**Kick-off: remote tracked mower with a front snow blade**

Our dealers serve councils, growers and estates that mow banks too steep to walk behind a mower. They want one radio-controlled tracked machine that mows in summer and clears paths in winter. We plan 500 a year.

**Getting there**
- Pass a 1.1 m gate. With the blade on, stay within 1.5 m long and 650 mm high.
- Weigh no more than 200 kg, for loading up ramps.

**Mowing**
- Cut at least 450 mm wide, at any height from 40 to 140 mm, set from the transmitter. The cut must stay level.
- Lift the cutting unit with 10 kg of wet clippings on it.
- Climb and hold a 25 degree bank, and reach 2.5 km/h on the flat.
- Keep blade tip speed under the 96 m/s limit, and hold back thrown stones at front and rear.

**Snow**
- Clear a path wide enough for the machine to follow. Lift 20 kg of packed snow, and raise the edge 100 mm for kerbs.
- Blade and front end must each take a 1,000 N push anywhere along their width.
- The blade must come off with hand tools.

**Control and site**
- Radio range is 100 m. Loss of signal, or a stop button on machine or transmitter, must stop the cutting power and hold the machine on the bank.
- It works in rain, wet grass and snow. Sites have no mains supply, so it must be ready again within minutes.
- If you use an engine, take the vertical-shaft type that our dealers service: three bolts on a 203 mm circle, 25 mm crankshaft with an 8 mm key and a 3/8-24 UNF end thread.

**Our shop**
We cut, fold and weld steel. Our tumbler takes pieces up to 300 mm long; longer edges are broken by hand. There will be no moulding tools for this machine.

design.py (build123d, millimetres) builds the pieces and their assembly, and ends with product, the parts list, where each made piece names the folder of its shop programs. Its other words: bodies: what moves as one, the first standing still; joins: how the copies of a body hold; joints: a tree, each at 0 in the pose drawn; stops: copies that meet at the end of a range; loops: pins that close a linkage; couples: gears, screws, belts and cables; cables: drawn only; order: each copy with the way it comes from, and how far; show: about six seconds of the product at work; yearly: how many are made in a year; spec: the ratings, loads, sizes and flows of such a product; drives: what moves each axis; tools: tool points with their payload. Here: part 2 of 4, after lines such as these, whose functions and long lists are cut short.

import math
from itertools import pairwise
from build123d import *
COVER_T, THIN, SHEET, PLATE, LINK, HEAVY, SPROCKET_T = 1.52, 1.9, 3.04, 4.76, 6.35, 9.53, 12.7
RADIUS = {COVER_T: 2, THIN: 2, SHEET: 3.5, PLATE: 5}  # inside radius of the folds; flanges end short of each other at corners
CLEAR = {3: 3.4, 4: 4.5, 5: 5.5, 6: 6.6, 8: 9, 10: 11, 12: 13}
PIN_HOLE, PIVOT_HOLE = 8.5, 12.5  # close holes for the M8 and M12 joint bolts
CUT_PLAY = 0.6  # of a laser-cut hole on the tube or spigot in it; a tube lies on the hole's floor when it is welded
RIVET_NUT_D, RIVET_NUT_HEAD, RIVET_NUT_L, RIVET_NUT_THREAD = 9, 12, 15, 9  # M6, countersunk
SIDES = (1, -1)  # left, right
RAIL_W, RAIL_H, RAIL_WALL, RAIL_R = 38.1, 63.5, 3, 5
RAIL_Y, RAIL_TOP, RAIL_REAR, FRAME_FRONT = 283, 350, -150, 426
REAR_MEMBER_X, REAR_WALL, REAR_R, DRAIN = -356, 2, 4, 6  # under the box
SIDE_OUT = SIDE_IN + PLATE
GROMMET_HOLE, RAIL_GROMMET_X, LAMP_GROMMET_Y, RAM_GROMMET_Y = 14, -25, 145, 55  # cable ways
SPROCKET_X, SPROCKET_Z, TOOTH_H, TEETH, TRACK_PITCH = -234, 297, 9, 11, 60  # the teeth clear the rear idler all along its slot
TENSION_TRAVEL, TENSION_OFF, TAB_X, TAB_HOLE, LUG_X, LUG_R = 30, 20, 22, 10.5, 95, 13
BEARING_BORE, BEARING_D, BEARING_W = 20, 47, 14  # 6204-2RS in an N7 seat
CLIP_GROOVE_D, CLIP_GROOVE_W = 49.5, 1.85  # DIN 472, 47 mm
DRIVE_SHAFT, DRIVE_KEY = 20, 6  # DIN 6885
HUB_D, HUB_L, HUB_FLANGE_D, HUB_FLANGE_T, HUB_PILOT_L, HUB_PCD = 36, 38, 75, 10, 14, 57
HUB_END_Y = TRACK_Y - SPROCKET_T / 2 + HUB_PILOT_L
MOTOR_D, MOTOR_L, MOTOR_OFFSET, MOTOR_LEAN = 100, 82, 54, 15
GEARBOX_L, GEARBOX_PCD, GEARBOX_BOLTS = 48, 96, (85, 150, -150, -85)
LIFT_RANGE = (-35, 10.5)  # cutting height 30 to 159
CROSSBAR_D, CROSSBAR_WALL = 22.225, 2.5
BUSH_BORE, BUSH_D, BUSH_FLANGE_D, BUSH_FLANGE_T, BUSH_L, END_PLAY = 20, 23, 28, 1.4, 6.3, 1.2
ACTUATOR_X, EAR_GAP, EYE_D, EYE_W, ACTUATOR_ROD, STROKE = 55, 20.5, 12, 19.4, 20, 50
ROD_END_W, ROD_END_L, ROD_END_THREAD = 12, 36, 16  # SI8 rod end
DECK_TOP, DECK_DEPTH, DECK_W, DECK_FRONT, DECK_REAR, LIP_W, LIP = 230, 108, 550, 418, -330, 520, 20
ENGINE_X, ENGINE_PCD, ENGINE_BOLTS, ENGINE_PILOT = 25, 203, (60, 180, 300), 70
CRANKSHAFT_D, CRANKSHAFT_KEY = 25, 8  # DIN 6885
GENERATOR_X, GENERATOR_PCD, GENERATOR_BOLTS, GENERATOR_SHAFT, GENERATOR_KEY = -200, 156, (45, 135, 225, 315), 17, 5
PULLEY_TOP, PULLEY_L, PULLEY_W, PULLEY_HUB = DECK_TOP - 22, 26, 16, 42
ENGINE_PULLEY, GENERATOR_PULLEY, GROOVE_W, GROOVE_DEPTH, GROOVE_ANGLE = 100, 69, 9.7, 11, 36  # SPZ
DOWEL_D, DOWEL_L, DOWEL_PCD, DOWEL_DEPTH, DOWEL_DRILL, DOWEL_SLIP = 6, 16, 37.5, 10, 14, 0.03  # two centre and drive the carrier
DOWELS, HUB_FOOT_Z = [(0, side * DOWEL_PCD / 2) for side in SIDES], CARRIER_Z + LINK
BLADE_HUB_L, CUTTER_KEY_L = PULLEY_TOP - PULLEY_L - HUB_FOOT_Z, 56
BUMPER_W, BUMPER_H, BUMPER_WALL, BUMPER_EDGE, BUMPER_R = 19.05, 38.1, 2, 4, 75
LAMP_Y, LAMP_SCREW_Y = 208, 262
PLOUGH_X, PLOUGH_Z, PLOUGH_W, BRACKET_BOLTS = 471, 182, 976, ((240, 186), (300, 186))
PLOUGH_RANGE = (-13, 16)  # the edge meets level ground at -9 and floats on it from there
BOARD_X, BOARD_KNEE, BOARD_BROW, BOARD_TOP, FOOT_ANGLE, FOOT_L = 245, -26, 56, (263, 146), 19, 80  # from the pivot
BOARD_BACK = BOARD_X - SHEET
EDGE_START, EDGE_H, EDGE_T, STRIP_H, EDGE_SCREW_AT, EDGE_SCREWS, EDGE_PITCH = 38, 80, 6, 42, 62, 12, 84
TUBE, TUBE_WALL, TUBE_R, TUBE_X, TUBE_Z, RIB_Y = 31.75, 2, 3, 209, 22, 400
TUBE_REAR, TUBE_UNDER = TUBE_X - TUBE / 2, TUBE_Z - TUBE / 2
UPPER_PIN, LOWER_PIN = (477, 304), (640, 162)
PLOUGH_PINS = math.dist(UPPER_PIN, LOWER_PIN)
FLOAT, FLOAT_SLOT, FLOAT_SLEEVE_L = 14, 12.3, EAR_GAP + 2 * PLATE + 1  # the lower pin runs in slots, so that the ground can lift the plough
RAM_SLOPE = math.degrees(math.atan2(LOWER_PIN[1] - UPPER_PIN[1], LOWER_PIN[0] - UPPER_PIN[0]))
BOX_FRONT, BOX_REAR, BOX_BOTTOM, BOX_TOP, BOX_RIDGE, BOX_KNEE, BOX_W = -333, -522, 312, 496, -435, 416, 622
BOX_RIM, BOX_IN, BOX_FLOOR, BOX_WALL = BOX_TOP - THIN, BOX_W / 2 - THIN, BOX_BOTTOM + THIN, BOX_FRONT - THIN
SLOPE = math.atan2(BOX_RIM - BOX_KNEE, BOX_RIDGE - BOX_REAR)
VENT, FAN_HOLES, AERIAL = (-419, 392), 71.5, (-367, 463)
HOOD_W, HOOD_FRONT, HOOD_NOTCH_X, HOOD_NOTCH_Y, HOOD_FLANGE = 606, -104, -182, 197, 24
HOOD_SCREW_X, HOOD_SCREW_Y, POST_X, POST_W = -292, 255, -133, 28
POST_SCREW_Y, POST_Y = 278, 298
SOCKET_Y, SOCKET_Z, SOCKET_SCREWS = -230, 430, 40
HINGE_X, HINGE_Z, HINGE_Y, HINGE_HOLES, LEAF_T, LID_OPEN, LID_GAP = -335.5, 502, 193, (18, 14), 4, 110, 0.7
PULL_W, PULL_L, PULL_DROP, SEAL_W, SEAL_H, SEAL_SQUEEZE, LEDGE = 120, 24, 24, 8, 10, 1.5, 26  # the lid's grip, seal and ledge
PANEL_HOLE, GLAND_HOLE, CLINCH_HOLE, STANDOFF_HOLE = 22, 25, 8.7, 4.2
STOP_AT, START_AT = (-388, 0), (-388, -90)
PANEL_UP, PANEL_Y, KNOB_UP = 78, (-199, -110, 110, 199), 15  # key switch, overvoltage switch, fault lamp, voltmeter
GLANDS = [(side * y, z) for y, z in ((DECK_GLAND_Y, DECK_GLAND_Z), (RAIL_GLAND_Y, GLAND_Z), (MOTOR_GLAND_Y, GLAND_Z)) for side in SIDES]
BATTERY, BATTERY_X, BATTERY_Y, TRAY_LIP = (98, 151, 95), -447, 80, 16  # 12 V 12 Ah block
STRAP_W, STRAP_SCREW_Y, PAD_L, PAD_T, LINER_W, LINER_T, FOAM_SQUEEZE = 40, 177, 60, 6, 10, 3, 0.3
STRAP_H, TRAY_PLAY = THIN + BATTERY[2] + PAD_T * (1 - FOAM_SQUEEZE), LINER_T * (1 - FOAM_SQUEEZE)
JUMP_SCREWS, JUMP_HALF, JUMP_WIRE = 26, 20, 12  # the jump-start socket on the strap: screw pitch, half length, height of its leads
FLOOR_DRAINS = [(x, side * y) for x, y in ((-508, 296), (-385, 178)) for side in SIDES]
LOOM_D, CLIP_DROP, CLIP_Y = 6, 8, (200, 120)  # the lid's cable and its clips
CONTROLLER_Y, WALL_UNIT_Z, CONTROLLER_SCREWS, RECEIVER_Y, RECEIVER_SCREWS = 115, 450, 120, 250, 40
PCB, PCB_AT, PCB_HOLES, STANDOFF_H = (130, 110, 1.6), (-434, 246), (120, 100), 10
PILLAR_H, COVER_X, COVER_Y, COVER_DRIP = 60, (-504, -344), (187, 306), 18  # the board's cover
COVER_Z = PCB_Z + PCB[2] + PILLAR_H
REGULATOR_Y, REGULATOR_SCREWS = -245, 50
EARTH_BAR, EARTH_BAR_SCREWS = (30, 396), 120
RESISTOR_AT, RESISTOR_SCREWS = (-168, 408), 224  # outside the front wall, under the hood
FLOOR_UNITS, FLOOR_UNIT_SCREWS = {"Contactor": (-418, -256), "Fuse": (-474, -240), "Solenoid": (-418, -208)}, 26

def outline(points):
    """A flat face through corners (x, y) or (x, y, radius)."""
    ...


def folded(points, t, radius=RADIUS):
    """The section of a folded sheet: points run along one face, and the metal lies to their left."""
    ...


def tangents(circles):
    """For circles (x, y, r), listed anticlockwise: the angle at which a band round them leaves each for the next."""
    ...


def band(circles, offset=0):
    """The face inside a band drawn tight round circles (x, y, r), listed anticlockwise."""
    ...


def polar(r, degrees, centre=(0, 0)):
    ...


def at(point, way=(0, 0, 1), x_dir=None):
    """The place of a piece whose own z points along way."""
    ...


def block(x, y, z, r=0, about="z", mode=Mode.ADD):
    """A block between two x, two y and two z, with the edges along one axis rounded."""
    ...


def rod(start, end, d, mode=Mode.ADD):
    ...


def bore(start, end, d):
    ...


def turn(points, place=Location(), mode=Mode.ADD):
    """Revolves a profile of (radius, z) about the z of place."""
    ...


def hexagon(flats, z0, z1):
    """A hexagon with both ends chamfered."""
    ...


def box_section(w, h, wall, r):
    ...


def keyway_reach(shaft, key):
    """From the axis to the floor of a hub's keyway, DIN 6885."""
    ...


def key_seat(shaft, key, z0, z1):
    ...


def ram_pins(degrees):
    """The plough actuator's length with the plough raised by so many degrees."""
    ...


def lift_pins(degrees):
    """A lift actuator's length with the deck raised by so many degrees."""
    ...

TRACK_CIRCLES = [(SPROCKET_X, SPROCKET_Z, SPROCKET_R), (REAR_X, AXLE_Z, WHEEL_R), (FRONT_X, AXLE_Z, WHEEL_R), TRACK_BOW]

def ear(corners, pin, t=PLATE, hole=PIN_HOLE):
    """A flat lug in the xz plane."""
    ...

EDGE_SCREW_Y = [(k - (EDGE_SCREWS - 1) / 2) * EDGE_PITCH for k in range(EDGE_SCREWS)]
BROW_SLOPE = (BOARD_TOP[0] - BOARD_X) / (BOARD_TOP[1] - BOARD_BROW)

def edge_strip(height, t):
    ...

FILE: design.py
def make_edge_rubber():
    with BuildPart() as rubber:
        extrude(edge_strip(EDGE_H, EDGE_T), EDGE_T)
    return rubber.part


COUNTERSINK = 11.3  # ISO 10642 M5


def make_edge_strip():
    with BuildPart() as strip:
        extrude(edge_strip(STRIP_H, PLATE), PLATE)
        with Locations([(EDGE_SCREW_AT, y, PLATE) for y in EDGE_SCREW_Y]):
            CounterSinkHole(CLEAR[5] / 2, COUNTERSINK / 2, counter_sink_angle=90)
    return strip.part


def make_plough_tube():
    with BuildPart() as tube:
        extrude(Plane.XZ * box_section(TUBE, TUBE, TUBE_WALL, TUBE_R), PLOUGH_W / 2, both=True)
    return tube.part


def make_plough_arm():
    return ear([(-20, -18, 14), (150, -12, 100), (BOARD_BACK, -22), (BOARD_BACK, TUBE_UNDER), (TUBE_REAR, TUBE_UNDER), (TUBE_REAR, 36), (6, 33, 6), (-20, 14, 14)], (0, 0), LINK, BUSH_D)


def make_plough_end():
    with BuildPart() as plate:
        with BuildSketch(Plane.XZ):
            add(outline([(TUBE_REAR - 6, TUBE_UNDER - 5, 2), (BOARD_BACK, BOARD_KNEE), (BOARD_BACK, BOARD_BROW), (TUBE_REAR - 6, TUBE_UNDER + TUBE + 6, 2)]))
            with Locations((TUBE_X + CUT_PLAY / 2, TUBE_Z + CUT_PLAY / 2)):
                RectangleRounded(TUBE + CUT_PLAY, TUBE + CUT_PLAY, 2, mode=Mode.SUBTRACT)
        extrude(amount=SHEET / 2, both=True)
    return plate.part


def make_plough_rib():
    top, seat = 108, TUBE_UNDER + TUBE
    knee = BOARD_BROW + SHEET * math.tan(math.atan(BROW_SLOPE) / 2)
    peak = BOARD_BACK + (top - knee) * BROW_SLOPE
    with BuildPart() as plate:
        extrude(Plane.XZ * outline([(TUBE_REAR, seat), (BOARD_BACK, seat), (BOARD_BACK, knee), (peak, top), (peak - 14, top), (TUBE_REAR, seat + 22, 3)]), SHEET / 2, both=True)
    return plate.part


def make_plough_ear():
    """The plough hangs in the upper end of the slot."""
    pin = LOWER_PIN[0] - PLOUGH_X, LOWER_PIN[1] - PLOUGH_Z
    x, z = pin
    with BuildPart() as plate:
        with BuildSketch(Plane.XZ):
            add(outline([(TUBE_REAR, TUBE_Z + 10), (x - 25, z - 2, 15), (x + 10, z - 33, 15), (TUBE_X + 12, TUBE_UNDER - 6), (TUBE_X + 12, TUBE_UNDER), (TUBE_REAR, TUBE_UNDER)]))
            with Locations(polar(FLOAT / 2, RAM_SLOPE, pin)):
                SlotCenterToCenter(FLOAT, FLOAT_SLOT, rotation=RAM_SLOPE, mode=Mode.SUBTRACT)
        extrude(amount=PLATE / 2, both=True)
    return plate.part


# ================================================================ rear box and hood (origins on the machine's)
def on_slope(up, y=0, out=0):
    """A place on the lid's slope, so far up from the knee and out from the lid's underside."""
    return Plane((BOX_REAR, y, BOX_KNEE), x_dir=(math.cos(SLOPE), 0, math.sin(SLOPE)), z_dir=(-math.sin(SLOPE), 0, math.cos(SLOPE))).location * Pos(up, 0, out)


def hinge_holes(way):
    """(x, y) of the screws of the fixed (1) or the moving (-1) leaves."""
    return [(HINGE_X + way * HINGE_HOLES[0], side * HINGE_Y + k * HINGE_HOLES[1]) for side in SIDES for k in SIDES]


HOOD_SCREWS = [(HOOD_SCREW_X, side * HOOD_SCREW_Y) for side in SIDES]
POST_SCREWS = [(POST_X, side * POST_SCREW_Y) for side in SIDES]
PCB_SCREWS = [(PCB_AT[0] + i * PCB_HOLES[0] / 2, PCB_AT[1] + k * PCB_HOLES[1] / 2) for i in SIDES for k in SIDES]
FLOOR_SCREWS = [(x + k * FLOOR_UNIT_SCREWS / 2, y) for x, y in FLOOR_UNITS.values() for k in SIDES]
WALL_SCREWS = [y + k * pitch / 2 for y, pitch in ((CONTROLLER_Y, CONTROLLER_SCREWS), (-CONTROLLER_Y, CONTROLLER_SCREWS), (RECEIVER_Y, RECEIVER_SCREWS), (REGULATOR_Y, REGULATOR_SCREWS)) for k in SIDES]
FAN_SCREWS = [(VENT[0] + i * FAN_HOLES / 2, VENT[1] + k * FAN_HOLES / 2) for i in SIDES for k in SIDES]
EARTH_SCREWS = [(EARTH_BAR[0] + k * EARTH_BAR_SCREWS / 2, EARTH_BAR[1]) for k in SIDES]
RESISTOR_HOLES = [(RESISTOR_AT[0] + k * RESISTOR_SCREWS / 2, RESISTOR_AT[1]) for k in SIDES]


def make_box_shell():
    """Rear wall, floor and front wall, with a ledge for the lid and a shelf for the hood. The box is vented and drained, not sealed."""
    ledge, shelf, under = polar(LEDGE, math.degrees(SLOPE), (BOX_REAR, BOX_KNEE)), HOOD_SCREW_X + 14, BOX_RIM - THIN
    with BuildPart() as shell:
        extrude(Plane.XZ * folded([ledge, (BOX_REAR, BOX_KNEE), (BOX_REAR, BOX_BOTTOM), (BOX_FRONT, BOX_BOTTOM), (BOX_FRONT, under), (shelf, under)], THIN), BOX_IN, both=True)
        for side in SIDES:
            extrude(Plane.XY.offset(under) * outline([(BOX_FRONT + 8, side * BOX_IN), (BOX_FRONT + 20, side * 280), (shelf, side * 280), (shelf, side * BOX_IN)]), THIN, mode=Mode.SUBTRACT)
        for points, d, z in ((HOOD_SCREWS, CLEAR[6], under), (hinge_holes(1), CLEAR[5], under), (FLOOR_SCREWS, CLEAR[5], BOX_BOTTOM), (PCB_SCREWS, STANDOFF_HOLE, BOX_BOTTOM),
                             ([(BATTERY_X, side * STRAP_SCREW_Y) for side in SIDES], CLEAR[6], BOX_BOTTOM), (FLOOR_DRAINS, DRAIN, BOX_BOTTOM)):
            with Locations([(x, y, z) for x, y in points]):
                Hole(d / 2, 2 * THIN)
        with Locations(Plane.YZ.offset(BOX_FRONT)):
            with Locations(GLANDS):
                Hole((GLAND_HOLE + CUT_PLAY) / 2, 2 * THIN)
            with Locations([*[(y, WALL_UNIT_Z) for y in WALL_SCREWS], *EARTH_SCREWS, *RESISTOR_HOLES]):
                Hole(CLEAR[5] / 2, 2 * THIN)
            with Locations(EARTH_BAR):
                Hole(CLEAR[8] / 2, 2 * THIN)
        with Locations(on_slope(KNOB_UP)):
            Hole(CLINCH_HOLE / 2, 2 * THIN)
    return shell.part


def box_wall(aerial):
    with BuildPart() as wall:
        with BuildSketch(Plane.XZ) as face:
            add(outline([(BOX_FRONT, BOX_BOTTOM, 4), (BOX_FRONT, BOX_RIM - LID_GAP), (BOX_RIDGE, BOX_RIM - LID_GAP, RADIUS[THIN]), (BOX_REAR, BOX_KNEE - LID_GAP, 4), (BOX_REAR, BOX_BOTTOM, 4)]))
            with BuildSketch(mode=Mode.PRIVATE) as vent:
                for r in (40, 30, 20):
                    Circle(r)
                    Circle(r - 5.5, mode=Mode.SUBTRACT)
                with PolarLocations(22, 3, 90):
                    Rectangle(44, 5, mode=Mode.SUBTRACT)
            with Locations(VENT):
                add(vent.sketch, mode=Mode.SUBTRACT)
            with Locations(FAN_SCREWS):
                Circle(CLEAR[4] / 2, mode=Mode.SUBTRACT)
            with Locations((-460, 452)):
                SlotOverall(72, 6, rotation=math.degrees(SLOPE), mode=Mode.SUBTRACT)
            if aerial:
                with Locations(AERIAL):
                    Circle(PIVOT_HOLE / 2, mode=Mode.SUBTRACT)
        extrude(face.sketch, THIN / 2, both=True)
    return wall.part


def make_left_wall():
    return box_wall(False)


def make_right_wall():
    return box_wall(True)


def make_lid():
    knee = (BOX_REAR - 1, BOX_KNEE - math.tan(SLOPE))
    with BuildPart() as lid:
        extrude(Plane.XZ * folded([(knee[0], knee[1] - 16), knee, (BOX_RIDGE, BOX_RIM), (HINGE_X - 1, BOX_RIM)], THIN), BOX_W / 2 + 1, both=True)
        pull = [(knee[0] - PULL_L, knee[1] - PULL_DROP), (knee[0], knee[1] - PULL_DROP), (knee[0], knee[1] - 14)]
        extrude(Plane.XZ * folded(pull, THIN), PULL_W / 2, both=True)
        with Locations([(*p, BOX_TOP) for p in (STOP_AT, START_AT)]):
            Hole((PANEL_HOLE + CUT_PLAY) / 2, 2 * THIN)
        with Locations([(*p, BOX_TOP) for p in hinge_holes(-1)]):
            Hole(CLEAR[5] / 2, 2 * THIN)
        with Locations([on_slope(PANEL_UP, y) for y in PANEL_Y]):
            Hole((PANEL_HOLE + CUT_PLAY) / 2, 2 * THIN)
        with Locations(on_slope(KNOB_UP)):
            Hole(CLEAR[6] / 2, 2 * THIN)
    return lid.part


def make_hood():
    """Covers both track motors; a tab on the right carries the charging socket."""
    half, low, rear, back = HOOD_W / 2, BOX_TOP - HOOD_FLANGE, HINGE_X + 1, RADIUS[THIN] + THIN + 1
    with BuildPart() as hood:
        with BuildSketch(Plane.XY.offset(BOX_RIM)):
            plan = [(rear, half - 14), (rear + 18, half - back), (HOOD_FRONT - back, half - back), (HOOD_FRONT - back, HOOD_NOTCH_Y), (HOOD_NOTCH_X, HOOD_NOTCH_Y, 20)]
            add(outline([*plan, *[(p[0], -p[1], *p[2:]) for p in plan[::-1]]]))
            with Locations(*HOOD_SCREWS, *POST_SCREWS):
                Circle(CLEAR[6] / 2, mode=Mode.SUBTRACT)
            with Locations(hinge_holes(1)):
                Circle(CLEAR[5] / 2, mode=Mode.SUBTRACT)
        extrude(amount=THIN)
        for side in SIDES:
            skirt = [(side * half, low), (side * half, BOX_TOP), (side * (half - 8), BOX_TOP)]
            extrude(Plane.YZ.offset(rear + 24) * folded(skirt[::side], THIN), HOOD_FRONT - back - rear - 24)
            extrude(Plane.XZ.offset(-side * HOOD_NOTCH_Y) * folded([(HOOD_FRONT, low), (HOOD_FRONT, BOX_TOP), (HOOD_FRONT - 8, BOX_TOP)], THIN), -side * (half - back - HOOD_NOTCH_Y))
        with BuildSketch(Plane.YZ.offset(HOOD_FRONT)):
            add(outline([(-HOOD_NOTCH_Y, low), (-262, low), (-262, SOCKET_Z - 22, 3), (-HOOD_NOTCH_Y, SOCKET_Z - 22, 3)]))
            with Locations((SOCKET_Y, SOCKET_Z)):
                RectangleRounded(29, 21, 2, mode=Mode.SUBTRACT)
                with GridLocations(SOCKET_SCREWS, 0, 2, 1):
                    Circle(CLEAR[4] / 2, mode=Mode.SUBTRACT)
        extrude(amount=-THIN)
    return hood.part


def make_hood_post():
    """Origin under its foot screw."""
    web, height = POST_Y - POST_SCREW_Y, BOX_RIM - RAIL_TOP
    with BuildPart() as post:
        extrude(Plane.YZ * folded([(-10, 0), (web, 0), (web, height), (-10, height)], SHEET), POST_W / 2, both=True)
        Hole(CLEAR[6] / 2)
    return post.part


def make_battery_tray():
    x, y = BATTERY[0] / 2 + TRAY_PLAY + THIN, BATTERY[1] / 2 + TRAY_PLAY + THIN
    lips = lambda half: folded([(-half, TRAY_LIP), (-half, 0), (half, 0), (half, TRAY_LIP)], THIN)
    with BuildPart() as tray:
        extrude(Plane.XZ * lips(x), y - 12, both=True)
        extrude(Plane.YZ * lips(y), x - 12, both=True)
    return tray.part


def make_battery_strap():
    half, tip = BATTERY_Y + BATTERY[1] / 2 + 5, STRAP_SCREW_Y + 9
    with BuildPart() as strap:
        extrude(Plane.YZ * folded([(-tip, 0), (-half, 0), (-half, STRAP_H), (half, STRAP_H), (half, 0), (tip, 0)], SHEET), STRAP_W / 2, both=True)
        with GridLocations(0, JUMP_SCREWS, 1, 2):
            Hole(CLEAR[5] / 2)
        with GridLocations(0, 2 * STRAP_SCREW_Y, 1, 2):
            Hole(CLEAR[6] / 2)
    return strap.part


def make_board_cover():
    """Roofs the board and walls it off from the vent; the cables leave under the drip edge, on the batteries' side. Origin under the roof"""
    (rear, front), (inner, outer), top, foot, back = COVER_X, COVER_Y, COVER_T, BOX_FLOOR + 3 - COVER_Z, RADIUS[COVER_T] + COVER_T + 1
    with BuildPart() as cover:
        extrude(Plane.YZ.offset(rear + back) * folded([(outer, foot), (outer, top), (inner, top), (inner, -COVER_DRIP)], COVER_T), front - rear - back)
        extrude(Plane.XZ.offset(-inner - back) * folded([(rear + 2 * back, top), (rear, top), (rear, foot)], COVER_T), inner - outer + 2 * back)
        with Locations(PCB_SCREWS):
            Hole(CLEAR[3] / 2)
    return cover.part


def make_relay_board():
    with BuildPart() as board:
        with BuildSketch():
            Rectangle(*PCB[:2])
            with GridLocations(*PCB_HOLES, 2, 2):
                Circle(1.6, mode=Mode.SUBTRACT)
        extrude(amount=PCB[2])
    return board.part


# ================================================================ bought units
# ---- track gearmotor: origin on the mounting face, z along the output, x toward the motor
SHAFT_SHOULDER = HUB_END_Y - HUB_L - SIDE_OUT
GEARBOX_TAPS = [polar(GEARBOX_PCD / 2, a) for a in GEARBOX_BOLTS]
MOTOR_CAP_T, OUTPUT_GEAR = 9, (96, 24, 38)  # the last gear: diameter, from, to


def make_track_motor():
    with BuildPart() as case:
        extrude(band([(0, 0, 60), (MOTOR_OFFSET, 0, 36)]), GEARBOX_L)
        fillet(edges().group_by(Axis.Z)[-1], 8)
        rod((MOTOR_OFFSET, 0, MOTOR_CAP_T - MOTOR_L), (MOTOR_OFFSET, 0, 10), MOTOR_D - 4)
        rod((0, 0, 0), (0, 0, GEARBOX_L + 13), 56)
        bore((0, 0, 12), (0, 0, GEARBOX_L + 13), 25.1)
        bore((0, 0, OUTPUT_GEAR[1] - 0.2), (0, 0, OUTPUT_GEAR[2] + 0.2), OUTPUT_GEAR[0] + 2)
        for x, y in GEARBOX_TAPS:
            bore((x, y, 0), (x, y, 20), 8)
    return case.part


def make_motor_end():
    """The bright end shield, with the brake behind it."""
    with BuildPart() as cap:
        turn([(0, 0), (MOTOR_D / 2 + 1, 0), (MOTOR_D / 2 + 1, -MOTOR_CAP_T, 2), (42, -MOTOR_CAP_T), (38, -14), (12, -14), (12, -20), (0, -20)])
    return cap.part


def make_drive_shaft():
    """Origin at the shoulder that the hub bears on."""
    end = HUB_L - 2
    with BuildPart() as shaft:
        turn([(0, 12.2 - SHAFT_SHOULDER), (12.5, 12.2 - SHAFT_SHOULDER), (12.5, 0), (DRIVE_SHAFT / 2 - 0.01, 0), (DRIVE_SHAFT / 2 - 0.01, end - 1), (DRIVE_SHAFT / 2 - 1, end), (0, end)])
        rod((0, 0, OUTPUT_GEAR[1] - SHAFT_SHOULDER), (0, 0, OUTPUT_GEAR[2] - SHAFT_SHOULDER), OUTPUT_GEAR[0])
        key_seat(DRIVE_SHAFT, DRIVE_KEY, 3, 31)
        bore((0, 0, end - 24), (0, 0, end), 10)
    return shaft.part


def parallel_key(shaft, key, length):
    """DIN 6885 A, as it sits in its shaft."""
    top = keyway_reach(shaft, key) - 0.2
    with BuildPart() as bar:
        block((top - min(key, 7), top), (-key / 2, key / 2), (0, length), key / 2 - 0.1, "x")
    return bar.part


def make_drive_key():
    return parallel_key(DRIVE_SHAFT, DRIVE_KEY, 28)


def make_cutter_key():
    return parallel_key(CRANKSHAFT_D, CRANKSHAFT_KEY, CUTTER_KEY_L)


def make_generator_key():
    return parallel_key(GENERATOR_SHAFT, GENERATOR_KEY, 18)


# ---- linear actuators: origin on the rear pin, x along the rod, z toward the motor
LIFT_STROKE = [round(lift_pins(a) - lift_pins(0), 2) for a in LIFT_RANGE]
RAM_STROKE = [round(ram_pins(a) - PLOUGH_PINS, 2) for a in PLOUGH_RANGE[::-1]]
DECK_ACTUATOR = dict(gears=(22, 60), motor=170, r=22, tube=188, pins=lift_pins(0), out=-LIFT_STROKE[0], plug=((22, 0, 40), (10, 0, 40)))
PLOUGH_ACTUATOR = dict(gears=(16, 46), motor=132, r=24, tube=142, pins=PLOUGH_PINS, out=-RAM_STROKE[0], plug=((31, 20, 42), (31, 36, 42)))
NUT_L, NUT_D = 14, 26  # the screw nut that ends the rod's travel


def actuator_drive(size):
    (start, end), r = size["gears"], size["r"]
    lift = r + 18
    case = [(0, 0, 19), (0, lift, r + 0.5)]
    with BuildPart() as drive:
        extrude(Plane.YZ.offset(start) * band(case), end - start)
        fillet(edges().group_by(Axis.X)[0], 4)
        extrude(Plane.XZ * band([(0, 0, 11), (start - 6, 0, 11)]), EYE_W / 2, both=True)
        shield = size["motor"] - end
        turn([(0, 0), (r, 0), (r, shield - 7), (r - 0.6, shield - 7), (r - 0.6, shield - 6), (r, shield - 6), (r, shield, 3), (r - 5, shield), (r - 6, shield - 1.5), (10, shield - 1.5),
              (9, shield + 4), (4, shield + 4), (4, shield + 2.5), (0, shield + 2.5)], at((end, 0, lift), (1, 0, 0)))
        for side in SIDES:  # the motor's tie screws
            rod((end + shield - 2, side * 13, lift), (end + shield + 0.5, side * 13, lift), 5)
        seam = Plane.YZ.offset(start + 10) * (band(case, 1) - band(case, -0.6))  # between the gear case and its cover
        extrude(seam, 1, mode=Mode.SUBTRACT)
        rod(*size["plug"], 12)  # the lead's screw plug
        bore((0, -EAR_GAP, 0), (0, EAR_GAP, 0), EYE_D)
    return drive.part


def nut_start(size):
    """Where the nut lies with the rod fully in."""
    return size["tube"] - 8 - STROKE - NUT_L


def actuator_tube(size):
    start, end = size["gears"][1], size["tube"]
    with BuildPart() as tube:
        block((start, end - 8), (-16, 16), (-16, 16), 7, "x")
        block((end - 8, end), (-17, 17), (-17, 17), 9, "x")
        for y in SIDES:
            for z in (-5, 5):
                block((start + 2, end - 10), (y * 14.8, y * 16), (z - 1.5, z + 1.5), mode=Mode.SUBTRACT)
        bore((nut_start(size), 0, 0), (end - 8, 0, 0), NUT_D + 0.2)
        bore((end - 8, 0, 0), (end, 0, 0), ACTUATOR_ROD + 0.1)
    return tube.part


def actuator_rod(size):
    nut, eye = nut_start(size) + size["out"], size["pins"]
    with BuildPart() as ram:
        rod((nut, 0, 0), (nut + NUT_L, 0, 0), NUT_D)
        rod((nut, 0, 0), (eye - 16, 0, 0), ACTUATOR_ROD)
        extrude(Plane.XZ * band([(eye - 12, 0, 9), (eye, 0, 12)]), EYE_W / 2, both=True)
        bore((eye, -EAR_GAP, 0), (eye, EAR_GAP, 0), EYE_D)
    return ram.part


def make_lift_drive():
    return actuator_drive(DECK_ACTUATOR)


def make_lift_tube():
    return actuator_tube(DECK_ACTUATOR)


def make_lift_rod():
    return actuator_rod(DECK_ACTUATOR)


def make_plough_drive():
    return actuator_drive(PLOUGH_ACTUATOR)


def make_plough_cylinder():
    return actuator_tube(PLOUGH_ACTUATOR)


def make_plough_rod():
    return actuator_rod(PLOUGH_ACTUATOR)


def make_rod_end():
    """Origin in the eye, shank along z."""
    with BuildPart() as end:
        rod((0, -4.5, 0), (0, 4.5, 0), 24)
        turn([(0, 9), (4, 9), (6.2, 16), (6.2, ROD_END_L - 6), (8, ROD_END_L - 5), (8, ROD_END_L), (0, ROD_END_L)])
        Sphere(8.05, mode=Mode.SUBTRACT)
        bore((0, 0, ROD_END_L - ROD_END_THREAD), (0, 0, ROD_END_L), 8)
    return end.part


def make_rod_end_ball():
    with BuildPart() as ball:
        Sphere(8)
        Box(20, 20, ROD_END_W, mode=Mode.INTERSECT)
        Hole(4.05)
    return ball.part


# ---- engine: origin on the crankshaft, at the deck's top
CASE_TOP, CYLINDER, OIL_CAP, FUEL_CAP, STARTER = 160, (15, 112), (-10, -143, 178), (-136, 91, 280), (-130, -108, 85)
ENGINE_TAPS = [polar(ENGINE_PCD / 2, a) for a in ENGINE_BOLTS]
SHROUD_PLAN = [(1, 0.3), (0.96, 0.62), (0.88, 0.76), (0.72, 0.9), (0.45, 1), (0.18, 0.99), (0.04, 0.82), (0, 0.38)]  # of its length and half width
SHROUD_RAKE = 3
CRANK_WEBS = (100, 92, 132)  # diameter, from, to
GRILLE = [(-90, 96), (-64, 62, 30), (0, 56, 60), (56, 30, 60), (200, 20, 4), (186, 58, 30), (120, 86, 100), (20, 104, 100)]  # a sunk, perforated panel on each side of the spine
DOME = [(-133, 220, 110, 252, SHROUD_RAKE), (-131, 202, 101, 272, SHROUD_RAKE), (-125, 164, 82, 289, 2), (-108, 108, 55, 299, 0)]  # rear, front, half width, height, rake


def make_engine():
    """Sump, crankcase, finned cylinder and head."""
    y, z = CYLINDER
    with BuildPart() as engine:
        turn([(0, -12), (ENGINE_PILOT / 2 - 0.2, -12), (ENGINE_PILOT / 2 - 0.2, 0), (78, 0), (88, 52), (94, 52), (94, 64), (88, 64), (84, CASE_TOP), (0, CASE_TOP)])
        for x0, y0 in ENGINE_TAPS:
            extrude(band([(x0 * 0.6, y0 * 0.6, 24), (x0, y0, 13)]), 26)
            bore((x0, y0, 0), (x0, y0, 22), 10)
        rod((60, y, z), (228, y, z), 76)
        for k in range(14):
            block((96 + 9.5 * k, 100 + 9.5 * k), (y - 52, y + 52), (z - 47, z + 47), 14, "x")
        block((222, 228), (y - 44, y + 46), (z - 36, z + 47), 14, "x")
        rod((195, -52, z), (195, 82, z), 34)  # exhaust port and carburettor
        rod((-5, -60, 30), (OIL_CAP[0], OIL_CAP[1], 130), 24)
        rod((*OIL_CAP[:2], 120), OIL_CAP, 30)
        extrude(Pos(0, 0, STARTER[2] - 10) * band([(*STARTER[:2], 30), (-50, -42, 18)]), 10)
        block((-40, -20), (60, 150), (120, 126))  # throttle bracket
        block((-92, -76), (12, 24), (140, 152), 2)  # the plug for ignition, fuel valve and flywheel brake
        bore((0, 0, -12), (0, 0, 140), 30.1)
        bore((0, 0, CRANK_WEBS[1] - 0.2), (0, 0, CRANK_WEBS[2] + 0.2), CRANK_WEBS[0] + 4)
    return engine.part


def make_crankshaft():
    shoulder, end, r = PULLEY_TOP - DECK_TOP, HUB_FOOT_Z + 2 - DECK_TOP, CRANKSHAFT_D / 2 - 0.01
    with BuildPart() as shaft:
        turn([(0, 139.8), (15, 139.8), (15, shoulder), (r, shoulder), (r, end + 1), (r - 1, end), (0, end)])
        rod((0, 0, CRANK_WEBS[1]), (0, 0, CRANK_WEBS[2]), CRANK_WEBS[0])
        key_seat(CRANKSHAFT_D, CRANKSHAFT_KEY, shoulder - CUTTER_KEY_L - 4, shoulder - 4)
        bore((0, 0, end), (0, 0, end + 32), 9.525)
    return shaft.part


def shroud_section(rear, front, half, z, rake=SHROUD_RAKE):
    half_plan = [(rear + (front - rear) * u, half * v) for u, v in SHROUD_PLAN]
    points = [Vector(x, y, z - x * math.tan(math.radians(rake))) for x, y in [*half_plan, *[(x, -y) for x, y in half_plan[::-1]]]]
    return Face(Wire([Edge.make_spline(points, periodic=True)]))


def make_shroud():
    """Fan housing, fuel tank and the perforated top cover."""
    grille, cells = outline(GRILLE), []
    panel = Solid.extrude(Pos(0, 0, 230) * grille, (0, 0, 90))
    dome = Solid.make_loft([shroud_section(*row).outer_wire() for row in DOME])
    for row in range(8):
        for column in range(26):
            cell = [polar(4.6, a, (-78 + 11 * column + 5.5 * (row % 2), 27 + 9.3 * row)) for a in range(30, 390, 60)]
            if all(grille.is_inside((*p, 0)) for p in cell):
                cells.append(Solid.extrude(Pos(0, 0, 257 - cell[1][0] * 0.05) * outline(cell), (0, 0, 60)))
    recess = panel - Pos(0, 0, -3) * dome
    with BuildPart() as shroud:
        add(dome)
        add([recess, recess.mirror(Plane.XZ)], mode=Mode.SUBTRACT)
        extrude(Pos(0, 0, CASE_TOP) * band([(0, 0, 104), (150, 0, 62)]), 56)
        loft([shroud_section(-130, 226, 108, 210, 1), shroud_section(-140, 240, 119, 238), shroud_section(-142, 244, 122, 249)])
        loft([shroud_section(-137, 236, 116, 247), shroud_section(-136, 232, 114, 255)])
        for k in range(5):
            block((62 + 20 * k, 74 + 20 * k), (-7, 7), (262 - k, 300), mode=Mode.SUBTRACT)
        for side in SIDES:
            block((-120, -96), (side * 40, side * 78), (268, 300), 8, mode=Mode.SUBTRACT)
        for r in (54, 66):  # curved vents behind the boss
            slot = Solid.revolve(Plane.XZ * outline([(r, 285), (r + 5, 285), (r + 5, 305), (r, 305)]), 70, Axis.Z)
            add(slot.rotate(Axis.Z, 145), mode=Mode.SUBTRACT)
        for x, z in ((168, 278), (186, 271)):  # the cover's screws, sunk in its spine
            bore((x, 0, z), (x, 0, 300), 9)
            rod((x, 0, z - 1), (x, 0, z + 2), 6.5)
        turn([(0, 296), (45, 296), (44, 301), (41, 301), (40, 300), (0, 302)])
        block((-166, -96), (40, 120), (192, 262), 24)
        bore((*FUEL_CAP[:2], 276), (*FUEL_CAP[:2], 320), 64)
        rod((*FUEL_CAP[:2], 260), FUEL_CAP, 44)
        add([*cells, *[cell.mirror(Plane.XZ) for cell in cells]], mode=Mode.SUBTRACT)
    return shroud.part

def make_valve_cover():
    y, z = CYLINDER
    with BuildPart() as cover:
        block((228, 231), (y - 42, y + 44), (z - 34, z + 54), 20, "x")
        block((231, 254), (y - 33, y + 35), (z - 26, z + 46), 18, "x")
        fillet(edges().group_by(Axis.X)[-1], 8)
        block((253, 256), (y - 12, y + 14), (z - 10, z + 30), 8, "x")
        for dy, dz in ((-33, -25), (35, -25), (-33, 45), (35, 45)):
            rod((230, y + dy, z + dz), (238, y + dy, z + dz), 9)
    return cover.part


def make_muffler():
    """The silencer inside its slotted heat guard."""
    with BuildPart() as muffler:
        block((96, 252), (-166, -52), (58, 156))
        fillet(edges(), 12)
        for k in range(6):
            y = -149 + 16 * k
            block((112, 236), (y - 3.5, y + 3.5), (150, 156), 3, mode=Mode.SUBTRACT)
            block((246, 252), (y - 3.5, y + 3.5), (74, 142), 3, "x", Mode.SUBTRACT)
        for z in (82, 98, 114, 130):
            block((112, 236), (-166, -160), (z - 3.5, z + 3.5), 3, "y", Mode.SUBTRACT)
    return muffler.part


def make_air_filter():
    with BuildPart() as box:
        block((126, 262), (82, 192), (72, 168), 14)
        fillet(edges().group_by(Axis.Z)[-1], 7)
        block((123, 265), (82, 195), (132, 138), 16)
        block((262, 267), (104, 150), (84, 150), 4, "x")
    return box.part


def make_starter():
    with BuildPart() as motor:
        turn([(0, 0), (27, 0), (27, 88), (30, 88), (30, 112, 4), (16, 112), (14, 122), (0, 122)])
        for a in (60, 240):
            rod((*polar(29, a), 4), (*polar(29, a), 100), 7)
    return motor.part


def make_oil_cap():
    with BuildPart() as cap:
        turn([(0, 0), (20, 0), (21, 18, 3), (10, 26), (0, 26)])
        extrude(Plane.XZ * outline([(-18, 16), (18, 16), (0, 56, 9)]), 5, both=True)
    return cap.part


def make_fuel_cap():
    with BuildPart() as cap:
        turn([(0, 0), (29, 0), (28, 26, 4), (0, 27)])
        with PolarLocations(30.5, 14):
            Cylinder(3.5, 60, mode=Mode.SUBTRACT)
    return cap.part


def make_throttle():
    """The hand throttle, with its oval knob."""
    with BuildPart() as lever:
        rod((0, 0, 0), (0, 0, 70), 8)
        turn([(0, 64), (8, 64), (22, 74, 5), (18, 86, 5), (0, 88)])
    return lever.part


# ---- generator: origin on its shaft, at the deck's top
GENERATOR_FEET, GENERATOR_FOOT_T, GENERATOR_H, GENERATOR_PLUG_H, ROTOR = [polar(GENERATOR_PCD / 2, a) for a in GENERATOR_BOLTS], 16, 116, 10, (70, 24, 68)


def make_generator():
    with BuildPart() as case:
        turn([(0, 0), (62, 0), (62, GENERATOR_H, 10), (0, GENERATOR_H)])
        for x, y in GENERATOR_FEET:
            extrude(band([(x * 0.6, y * 0.6, 18), (x, y, 11)]), GENERATOR_FOOT_T)
            bore((x, y, 0), (x, y, GENERATOR_FOOT_T), CLEAR[8])
        block((-14, 14), (-8, 8), (GENERATOR_H, GENERATOR_H + GENERATOR_PLUG_H), 3)
        with Locations((0, 0, GENERATOR_H)), PolarLocations(38, 12):
            Box(22, 6, 10, mode=Mode.SUBTRACT)
        bore((0, 0, 0), (0, 0, 80), 22.1)
        bore((0, 0, ROTOR[1] - 0.2), (0, 0, ROTOR[2] + 0.2), ROTOR[0] + 1)
    return case.part


def make_generator_shaft():
    shoulder, r = PULLEY_TOP - DECK_TOP, GENERATOR_SHAFT / 2 - 0.01
    end = shoulder - PULLEY_L + 2
    with BuildPart() as shaft:
        turn([(0, 79.8), (11, 79.8), (11, shoulder), (r, shoulder), (r, end + 1), (r - 1, end), (0, end)])
        rod((0, 0, ROTOR[1]), (0, 0, ROTOR[2]), ROTOR[0])
        key_seat(GENERATOR_SHAFT, GENERATOR_KEY, shoulder - 20, shoulder - 2)
        bore((0, 0, end), (0, 0, end + 19), 8)
    return shaft.part


def make_belt():
    """Origin on the crankshaft, in the plane of the grooves."""
    circles, low = [(GENERATOR_X - ENGINE_X, 0, GENERATOR_PULLEY / 2), (0, 0, ENGINE_PULLEY / 2)], GROOVE_W / 2 - 8 * math.tan(math.radians(GROOVE_ANGLE / 2))
    with BuildPart() as belt:
        loft([Pos(0, 0, z) * band(circles) for z in (-GROOVE_W / 2, GROOVE_W / 2)])
        loft([Pos(0, 0, z) * band(circles, depth) for z, depth in ((-GROOVE_W / 2, 0), (-low, -8), (low, -8), (GROOVE_W / 2, 0))], ruled=True, mode=Mode.SUBTRACT)
    return belt.part


# ---- lamps, hinges and panel devices
def lamp(side):
    """Origin under its foot screw, which lies outboard."""
    y = side * (LAMP_Y - LAMP_SCREW_Y)
    with BuildPart() as housing:
        block((-12, 18), (y - 42, y + 42), (12, 58), 5, "x")
        block((-9, 9), (y - side * 20, side * 10), (0, 3), 4)
        block((-8, 8), (y - 16, y + 16), (3, 12))
        bore((0, 0, 0), (0, 0, 3), CLEAR[6])
    return housing.part


def make_left_lamp():
    return lamp(1)


def make_right_lamp():
    return lamp(-1)


def make_lens():
    with BuildPart() as lens:
        block((0, 2), (-39, 39), (-20, 20), 4, "x")
        with Locations(Plane.YZ.offset(2)), GridLocations(12.5, 18, 6, 2):
            Cone(5.5, 3.5, 2, align=(Align.CENTER, Align.CENTER, Align.MIN))
    return lens.part


def leaf(way, knuckles):
    """Origin on the pin; way: 1 the fixed leaf, -1 the one on the lid."""
    low = BOX_TOP - HINGE_Z
    with BuildPart() as plate:
        block((way * 6.5, way * 27), (-25, 25), (low, low + LEAF_T), 3)
        for y0, y1 in knuckles:
            rod((0, y0, 0), (0, y1, 0), 11)
            block((way * 2, way * 9), (y0, y1), (low + 0.5, low + LEAF_T))
        with Locations([(way * HINGE_HOLES[0], k * HINGE_HOLES[1], 0) for k in SIDES]):
            Hole(CLEAR[5] / 2)
    return plate.part


def make_fixed_leaf():
    """Carries the pin, and the lug on which the open lid rests."""
    top = BOX_TOP - HINGE_Z + LEAF_T
    rest = [Vector(-s, top).rotate(Axis.Z, -LID_OPEN) for s in (4, 13)]
    with BuildPart() as plate:
        add(leaf(1, [(-10, 10)]))
        rod((0, -25, 0), (0, 25, 0), 5)
        extrude(Plane.XZ * outline([*[(p.X, p.Y) for p in rest], (11, top), (3, top)]), 8, both=True)
    return plate.part


def make_lid_leaf():
    with BuildPart() as plate:
        add(leaf(-1, [(-25, -10.2), (10.2, 25)]))
        bore((0, -25, 0), (0, 25, 0), 5.1)
    return plate.part


DEVICE_L, DEVICE_THREAD = 30, 12


def panel_device(head):
    """A 22 mm panel device: head is its (radius, z) above the panel."""
    with BuildPart() as device:
        turn([(0, -DEVICE_L), (10, -DEVICE_L), (10, -DEVICE_THREAD), (PANEL_HOLE / 2, -DEVICE_THREAD), (PANEL_HOLE / 2, 0), *head])
    return device.part


def make_stop_button():
    return panel_device([(15, 0), (15, 10), (11, 12), (11, 26), (18, 28), (18, 43, 7), (0, 45)])


def make_start_button():
    return panel_device([(14, 0), (13, 2.5), (10, 2.5), (10, 1.5), (0, 1.5)])


def make_key_switch():
    with BuildPart() as switch:
        add(panel_device([(14, 0), (13, 9), (0, 9)]))
        block((-10, 10), (-3, 3), (9, 26), 2.5)
    return switch.part


def make_selector():
    with BuildPart() as switch:
        add(panel_device([(14, 0), (13, 5), (0, 5)]))
        block((-11, 11), (-3, 3), (5, 12), 2.5)
    return switch.part


def make_fault_lamp():
    return panel_device([(14, 0), (14, 9, 4), (0, 10)])


def make_voltmeter():
    return panel_device([(15, 0), (15, 9), (13, 9), (13, 8), (0, 8)])


def make_gland():
    """The seal, which has a hole for each cable, is left open"""
    with BuildPart() as gland:
        hexagon(29, 0, 5)
        turn([(0, -11), (GLAND_HOLE / 2, -11), (GLAND_HOLE / 2, 8), (14, 8), (14, 23, 4), (0, 23)])
        Hole(9)
    return gland.part


def make_grommet():
    """Origin on the tube's outer face."""
    r = GROMMET_HOLE / 2
    with BuildPart() as grommet:
        turn([(4, 2), (r + 2.5, 2, 1), (r + 2.5, 0), (r, 0), (r, -RAIL_WALL), (r + 0.8, -RAIL_WALL), (r - 0.5, -RAIL_WALL - 2), (4, -RAIL_WALL - 2)])
    return grommet.part


def make_edge_trim():
    """Clips on a rail's open end, under the cables. Origin on that end, under the wall"""
    with BuildPart() as trim:
        block((-1.5, 8), (-11, 11), (-1.5, RAIL_WALL + 1.5), 1, "y")
        block((0, 8), (-11, 11), (0.2, RAIL_WALL - 0.2), mode=Mode.SUBTRACT)
    return trim.part


def make_cable_clip():
    """Hangs under z = 0, with its eye along y"""
    with BuildPart() as clip:
        block((-9.5, 9.5), (-9.5, 9.5), (-2, 0), 2)
        block((-5, 5), (-4, 4), (-CLIP_DROP - 5, 0), 2, "y")
        bore((0, -4, -CLIP_DROP), (0, 4, -CLIP_DROP), LOOM_D + 0.2)
    return clip.part


def make_crossbar_plug():
    r, rib = CROSSBAR_D / 2, CROSSBAR_D / 2 - CROSSBAR_WALL + 0.3
    ribs = [point for z in (-11, -7.5, -4) for point in ((rib - 1.2, z), (rib, z + 1.5), (rib, z + 2.5), (rib - 1.2, z + 2.5))]
    with BuildPart() as plug:
        turn([(0, -11), *ribs, (rib - 1.2, 0), (r, 0), (r, 3, 2), (0, 3.5)])
    return plug.part


def make_bumper_plug():
    x, y = BUMPER_W / 2, BUMPER_H / 2
    with BuildPart() as plug:
        block((-x, x), (-y, y), (0, 5), BUMPER_EDGE)
        fillet(edges().group_by(Axis.Z)[-1], 3)
        for inset, z in ((BUMPER_WALL + 1, (-12, 0)), *[(BUMPER_WALL - 0.3, (z, z + 1)) for z in (-10, -7, -4)]):
            block((inset - x, x - inset), (inset - y, y - inset), z, BUMPER_EDGE - inset)
    return plug.part


def make_aerial():
    with BuildPart() as aerial:
        turn([(0, -12), (6, -12), (6, 0), (10, 0), (10, 8), (7.5, 10), (7, 78, 4), (0, 78)])
    return aerial.part


def make_socket():
    """Origin on the hood's tab, z outward, x along its screws."""
    with BuildPart() as socket:
        block((-26, 26), (-14, 14), (0, 3), 6)
        block((-14, 14), (-10, 10), (-20, 0), 2)
        block((-15, 15), (-13, 13), (3, 9), 3)
        with GridLocations(SOCKET_SCREWS, 0, 2, 1):
            Hole(CLEAR[4] / 2)
    return socket.part


def make_lid_seal():
    """Stuck along the top of the side and front walls, at its free height. Its hollow is left off"""
    top, low = SEAL_SQUEEZE, SEAL_SQUEEZE - SEAL_H
    on_ledge = lambda out: tuple(on_slope(LEDGE + 1, 0, out).position)[::2]
    on_ridge = lambda out: (BOX_RIDGE - out * math.tan(SLOPE / 2), BOX_RIM + out)
    leg = outline([on_ledge(low), on_ridge(low), (BOX_WALL, BOX_RIM + low), (BOX_WALL, BOX_RIM + top), (*on_ridge(top), RADIUS[THIN] + top), on_ledge(top)])
    with BuildPart() as seal:
        block((BOX_WALL - SEAL_W, BOX_WALL), (-BOX_IN, BOX_IN), (BOX_RIM + low, BOX_RIM + top))
        for side in SIDES:
            extrude(Plane.XZ.offset(-side * BOX_IN) * leg, side * SEAL_W)
    return seal.part


def make_lid_knob():
    with BuildPart() as knob:
        turn([(0, -10), (3, -10), (3, 0), (7, 0), (7, 8), (14, 10), (14, 18, 2), (0, 18)])
        with Locations((0, 0, 14)), PolarLocations(16, 5):
            Cylinder(5, 12, mode=Mode.SUBTRACT)
    return knob.part


# ---- inside the box: most stand on z = 0, with two tapped holes from below
UNIT_TAP = 9


def taps(pitch, axis=0):
    return [(k * pitch / 2, 0) if axis == 0 else (0, k * pitch / 2) for k in SIDES]


def tap_from_below(points):
    for x, y in points:
        bore((x, y, 0), (x, y, UNIT_TAP), 5)


def studs(points, z0, z1):
    for x, y in points:
        rod((x, y, z0), (x, y, z1), 6)
        rod((x, y, z0), (x, y, z0 + 4), 11)


TERMINAL = (37, 57.5, BATTERY[2] + 6)
CONTROLLER_H, PORT_H, CONTROLLER_PORTS = 38, 6, {"plus": (0, -21.5), "minus": (0, 21.5), "signal": (-14, 0)}
FUSE_WAYS = {"starter": 24, "drives": 0, "board": -24}
STUD_PITCH, FUSE_STUDS, CONTACTOR_TOP, FUSE_TOP, SOLENOID_TOP = 22, 30, 66, 31, 58
EARTH_STUDS, EARTH_TOP = {"regulator": -58, "right controller": -40, "engine": -22, "board": -4, "left controller": 14, "battery": 58}, 28
REGULATOR_PLUGS = {"phases": (0, 26), "plus": (-12, -26), "minus": (-12, 4), "resistor": (12, -26), "signal": (12, 4)}
EARTH_TAP, RESISTOR_FOOT_T, PILLAR_STUD, PILLAR_TAP = 12, 2, 6, 8


def make_battery():
    x, y, z = BATTERY
    with BuildPart() as battery:
        block((-x / 2, x / 2), (-y / 2, y / 2), (0, z), 4)
        fillet(edges().group_by(Axis.Z)[0], 2)
        for side in SIDES:
            block((TERMINAL[0] - 5, TERMINAL[0] + 5), (side * TERMINAL[1] - 5, side * TERMINAL[1] + 5), (z, TERMINAL[2]))
    return battery.part


def foam_pad(width, t):
    """Hangs under z = 0, at its free thickness; the battery squeezes it."""
    with BuildPart() as pad:
        Box(width, PAD_L, t, align=(Align.CENTER, Align.CENTER, Align.MAX))
    return pad.part


def make_controller():
    with BuildPart() as controller:
        block((-30, 30), (-75, 75), (0, CONTROLLER_H), 3, "y")
        for x in range(-21, 22, 7):
            block((x - 1.5, x + 1.5), (-70, 70), (CONTROLLER_H - 6, CONTROLLER_H), mode=Mode.SUBTRACT)
        for x, y in CONTROLLER_PORTS.values():
            block((x - 6, x + 6), (y - 8, y + 8), (CONTROLLER_H - 6, CONTROLLER_H + PORT_H), 2)
        tap_from_below(taps(CONTROLLER_SCREWS, 1))
    return controller.part


def make_receiver():
    with BuildPart() as receiver:
        block((-20, 20), (-28, 28), (0, 20), 3)
        tap_from_below(taps(RECEIVER_SCREWS, 1))
    return receiver.part


def make_contactor():
    with BuildPart() as contactor:
        block((-22, 22), (-22, 22), (0, 12), 5)
        rod((0, 0, 12), (0, 0, 54), 42)
        studs(taps(STUD_PITCH, 1), 54, CONTACTOR_TOP)
        tap_from_below(taps(FLOOR_UNIT_SCREWS))
    return contactor.part


def make_fuse():
    """A busbar joins the three feeds."""
    with BuildPart() as holder:
        block((-25, 25), (-36, 36), (0, 20), 4)
        studs([(x, y) for x, _ in taps(FUSE_STUDS) for y in FUSE_WAYS.values()], 20, FUSE_TOP)
        block((-FUSE_STUDS / 2 - 7, -FUSE_STUDS / 2 + 7), (FUSE_WAYS["board"] - 7, FUSE_WAYS["starter"] + 7), (20, 22), 3)
        tap_from_below(taps(FLOOR_UNIT_SCREWS))
    return holder.part


def make_jump_socket():
    """Takes the starter pack's plug from above, with the lid open. Drawn with its cap on"""
    with BuildPart() as socket:
        block((-14, 14), (-JUMP_HALF, JUMP_HALF), (0, 24), 3)
        block((-16, 16), (-JUMP_HALF - 2, JUMP_HALF + 2), (24, 30), 4)
        tap_from_below(taps(JUMP_SCREWS, 1))
    return socket.part


def make_solenoid():
    with BuildPart() as solenoid:
        block((-22, 22), (-12, 12), (0, 11), 4)
        rod((0, 0, 11), (0, 0, 34), 36)
        block((-16, 16), (-20, 20), (34, 46), 6)
        studs(taps(STUD_PITCH, 1), 46, SOLENOID_TOP)
        tap_from_below(taps(FLOOR_UNIT_SCREWS))
    return solenoid.part


def make_regulator():
    with BuildPart() as regulator:
        block((-28, 28), (-42, 42), (0, 28), 3)
        for x in range(-21, 22, 6):
            block((x - 1.5, x + 1.5), (-42, 42), (18, 28), mode=Mode.SUBTRACT)
        for x, y in REGULATOR_PLUGS.values():
            block((x - 6, x + 6), (y - 6, y + 6), (18, 28), 2)
        tap_from_below(taps(REGULATOR_SCREWS, 1))
    return regulator.part


def make_earth_bar():
    """A stud for each return; the battery's lies beyond the shunt. The middle bolt earths the box."""
    ways = list(EARTH_STUDS.values())
    with BuildPart() as bar:
        block((-12, 12), (-70, 70), (0, 12), 4)
        block((-8, 8), (min(ways) - 8, max(ways) + 8), (12, 15), 2)
        studs([(0, y) for y in ways], 15, EARTH_TOP)
        tap_from_below(taps(EARTH_BAR_SCREWS, 1))
        bore((0, 0, 0), (0, 0, EARTH_TAP), 8)
    return bar.part


def make_resistor():
    """Stands outside the box, under the hood."""
    with BuildPart() as resistor:
        block((-30, 30), (-100, 100), (0, 30), 3, "y")
        for x in range(-21, 22, 7):
            block((x - 1.5, x + 1.5), (-100, 100), (27, 30), mode=Mode.SUBTRACT)
        block((-20, 20), (-120, 120), (0, RESISTOR_FOOT_T), 4)
        with Locations(taps(RESISTOR_SCREWS, 1)):
            Hole(CLEAR[5] / 2)
    return resistor.part


def make_pillar():
    """A hexagon spacer with a stud below and a tapped hole above."""
    with BuildPart() as pillar:
        hexagon(5.5, 0, PILLAR_H)
        turn([*shank(3, PILLAR_STUD), (0, 0)])
        bore((0, 0, PILLAR_H - PILLAR_TAP), (0, 0, PILLAR_H), 3)
    return pillar.part


FAN_T = 25


def make_fan():
    with BuildPart() as fan:
        block((-40, 40), (-40, 40), (0, FAN_T), 4)
        Hole(38)
        rod((0, 0, 2), (0, 0, FAN_T), 32)
        with Locations((0, 0, FAN_T / 2)), PolarLocations(27, 7):
            Box(25, 20, 1.5, rotation=(40, 0, 0))
        with GridLocations(FAN_HOLES, FAN_HOLES, 2, 2):
            Hole(CLEAR[4] / 2)
    return fan.part


# ---- transmitter: origin under its middle
GUARD_FOOT = (44, 97, 8)  # x, y, depth


def make_transmitter():
    with BuildPart() as base:
        for z, length, width in ((0, 96, 196), (14, 114, 216), (28, 116, 218)):
            with BuildSketch(Plane.XY.offset(z)):
                RectangleRounded(length, width, 20)
        loft(ruled=True)
    return base.part


def make_transmitter_top():
    with BuildPart() as top:
        block((-59, 59), (-110, 110), (28, 47), 21)
        fillet(edges().group_by(Axis.Z)[-1], 6)
        block((-42, 36), (-92, 92), (47, 52), 14)
        block((-24, 28), (-38, 38), (49, 52), 4, mode=Mode.SUBTRACT)
        for y in range(-28, 29, 14):  # keys
            block((29.5, 35), (y - 4.5, y + 4.5), (49, 53), 1.5)
        for side in SIDES:
            bore((-6, side * 68, 49), (-6, side * 68, 52), 42)
            for x in SIDES:
                bore((x * GUARD_FOOT[0], side * GUARD_FOOT[1], 47 - GUARD_FOOT[2]), (x * GUARD_FOOT[0], side * GUARD_FOOT[1], 52), 9)
    return top.part


def make_transmitter_screen():
    with BuildPart() as screen:
        block((-23.5, 27.5), (-37.5, 37.5), (49, 51), 4)
    return screen.part


def make_transmitter_stop():
    """The mushroom on the left end, under the operator's palm"""
    with BuildPart() as button:
        turn([(0, 0), (6, 0), (6, 4), (11, 5), (11, 11, 4), (0, 12)])
    return button.part


def make_joystick():
    with BuildPart() as stick:
        turn([(0, 0), (20.5, 0), (19, 4), (8, 7), (3, 9), (3, 14), (5, 14), (5, 22, 2), (0, 22)])
    return stick.part


def make_toggle():
    with BuildPart() as toggle:
        turn([(0, 0), (5.5, 0), (5.5, 5), (2.5, 6), (3.5, 19, 1.5), (0, 19)])
    return toggle.part


def make_transmitter_guard():
    """A loop over each end; origin between its feet."""
    x, _, depth = GUARD_FOOT
    with BuildPart() as loop:
        with BuildLine() as path:
            FilletPolyline((-x, 0, -depth), (-x, 0, 8), (-58, 16, 32), (58, 16, 32), (x, 0, 8), (x, 0, -depth), radius=[6, 10, 10, 6])
        sweep(Face(Wire.make_circle(4.5, Plane((-x, 0, -depth)))), path.line)
    return loop.part


# ================================================================ standard parts
HEXAGON = {4: (7, 2.8, 3.2), 5: (8, 3.5, 4.7), 6: (10, 4, 5.2), 8: (13, 5.3, 6.8), 9.525: (14.3, 6, 8), 10: (16, 6.4, 8.4), 12: (18, 7.5, 10.8)}  # flats, head, nut
LOCK_NUT_H = {4: 5, 5: 6.2, 6: 7, 8: 9.2, 10: 11.4, 12: 14.4}
BUTTON = {3: (5.7, 1.65, 2), 4: (7.6, 2.2, 2.5), 5: (9.5, 2.75, 3), 6: (10.5, 3.3, 4)}  # head, height, key
REAR_BOLT_L, GENERATOR_BOLT_L = 70, 35


def shank(d, length):
    return [(0, -length), (d / 2 - 0.5, -length), (d / 2, 0.5 - length), (d / 2, 0)]


def hex_socket(flats, top, depth):
    extrude(Pos(0, 0, top) * outline([polar(flats / math.sqrt(3), a) for a in range(0, 360, 60)]), -depth, mode=Mode.SUBTRACT)


def hex_bolt(d, length):
    with BuildPart() as bolt:
        hexagon(HEXAGON[d][0], 0, HEXAGON[d][1])
        turn([*shank(d, length), (0, 0)])
    return bolt.part


def button_screw(d, length):
    head, height, key = BUTTON[d]
    with BuildPart() as screw:
        turn([*shank(d, length), (head / 2, 0), (head / 2, 0.15 * height), (0.42 * head, 0.55 * height), (0.22 * head + 0.2, height), (0, height)])
        hex_socket(key, height, 0.6 * height)
    return screw.part


def sunk_screw(d, length):
    """ISO 10642."""
    r, key = 1.12 * d, {5: 3, 12: 8}[d]
    with BuildPart() as screw:
        turn([*shank(d, length)[:3], (d / 2, d / 2 - r), (r, 0), (0, 0)])
        hex_socket(key, 0, 0.38 * d)
    return screw.part


def make_rear_pivot_bolt():
    """ISO 7380-2 M12: its low round head passes the track."""
    with BuildPart() as screw:
        turn([*shank(12, REAR_BOLT_L), (12.6, 0), (12.6, 2.4), (9.6, 2.4), (8, 5, 6), (5.2, 6.6), (0, 6.6)])
        hex_socket(8, 6.6, 4.2)
    return screw.part


def make_generator_bolt():
    """ISO 8678 M8: its square neck slides in the deck's slot and can't turn."""
    with BuildPart() as bolt:
        turn([*shank(8, GENERATOR_BOLT_L), (9, 0), (9, 1), (6.5, 3.5, 8), (2, 4.6), (0, 4.6)])
        block((-4.2, 4.2), (-4.2, 4.2), (-3, 0), 1)
    return bolt.part


def make_dowel():
    """ISO 2338 m6."""
    r = DOWEL_D / 2 + 0.005
    with BuildPart() as pin:
        turn([(0, 0), (r - 0.3, 0), (r, 1.2), (r, DOWEL_L - 1.2), (r - 0.3, DOWEL_L), (0, DOWEL_L)])
    return pin.part


def nut(d, height=None, flats=None):
    with BuildPart() as ring:
        hexagon(flats or HEXAGON[d][0], 0, height or HEXAGON[d][2])
        Hole(d / 2)
    return ring.part


def lock_nut(d):
    flats, _, height = HEXAGON[d]
    top = LOCK_NUT_H[d]
    with BuildPart() as ring:
        hexagon(flats, 0, height)
        turn([(0, height), (0.47 * flats, height), (0.4 * flats, top), (0, top)])
        Hole(d / 2)
    return ring.part


def ring(hole, d, height, z=0):
    with BuildPart() as disc:
        turn([(hole / 2, z), (d / 2, z), (d / 2, z + height), (hole / 2, z + height)])
    return disc.part


def make_bearing_outer_ring():
    """With the balls and both seals."""
    half = [(BEARING_D / 2, 1), (BEARING_D / 2 - 1, 0), (20, 0), (20, 0.5), (14.35, 0.5)]
    with BuildPart() as race:
        turn([*half, *[(r, BEARING_W - z) for r, z in half[::-1]]])
    return race.part


def make_circlip():
    with BuildPart() as clip:
        add(ring(42, CLIP_GROOVE_D, 1.75))
        block((0, 30), (-5, 5), (0, 2), mode=Mode.SUBTRACT)
    return clip.part


def make_clinch_nut():
    """The undercut into which the sheet flows is left off"""
    with BuildPart() as clinch:
        turn([(3, -0.9), (CLINCH_HOLE / 2, -0.9), (CLINCH_HOLE / 2, 0), (5.5, 0), (5.5, 4), (3, 4)])
    return clinch.part


def make_rivet_nut():
    """Origin on the tube's face. The bulge that setting raises behind the wall is left off"""
    r, head, mouth = RIVET_NUT_D / 2, RIVET_NUT_HEAD / 2, RIVET_NUT_THREAD - RIVET_NUT_L
    with BuildPart() as insert:
        turn([(3, -RIVET_NUT_L), (r, -RIVET_NUT_L), (r, r - head), (head, 0), (3.5, 0), (3.5, mouth), (3, mouth)])
    return insert.part


# ================================================================ places
X, Y, Z = Vector(1, 0, 0), Vector(0, 1, 0), Vector(0, 0, 1)


def across(x, y, z, side, outward=1):
    """A place on one side of the machine, its z pointing outward (1) or inward (-1)."""
    return at((x, side * y, z), Y * side * outward, X)


def pairs(points, y, outward=1):
    """For each (x, z): its place on the left, then on the right."""
    return [across(x, y, z, side, outward) for x, z in points for side in SIDES]


def facing(side):
    """Turns a piece drawn for the left side over to the right, about the upright."""
    return Rot(0, 0, 90 - 90 * side)


def on_tensioners(x, way):
    """A place along each tension screw."""
    return [tab * at((x, TENSION_OFF, 0), X * way, Z) for tab in TAB]


def on_wall(y, z=WALL_UNIT_Z):
    return at((BOX_WALL, y, z), -X, Z)


def on_floor(name):
    return Pos(*FLOOR_UNITS[name], BOX_FLOOR)


FIRST_POCKET = tangents(TRACK_CIRCLES)[-1]
SPROCKET_KEY_WAY = Vector(math.cos(FIRST_POCKET), 0, math.sin(FIRST_POCKET))
DRIVE = [at((SPROCKET_X, side * (HUB_END_Y - HUB_L), SPROCKET_Z), Y * side, SPROCKET_KEY_WAY) for side in SIDES]
HUB = [place * Pos(0, 0, HUB_L - HUB_PILOT_L) for place in DRIVE]
GEARBOX = [at((SPROCKET_X, side * SIDE_OUT, SPROCKET_Z), Y * side, Z.rotate(Axis.Y, MOTOR_LEAN)) for side in SIDES]
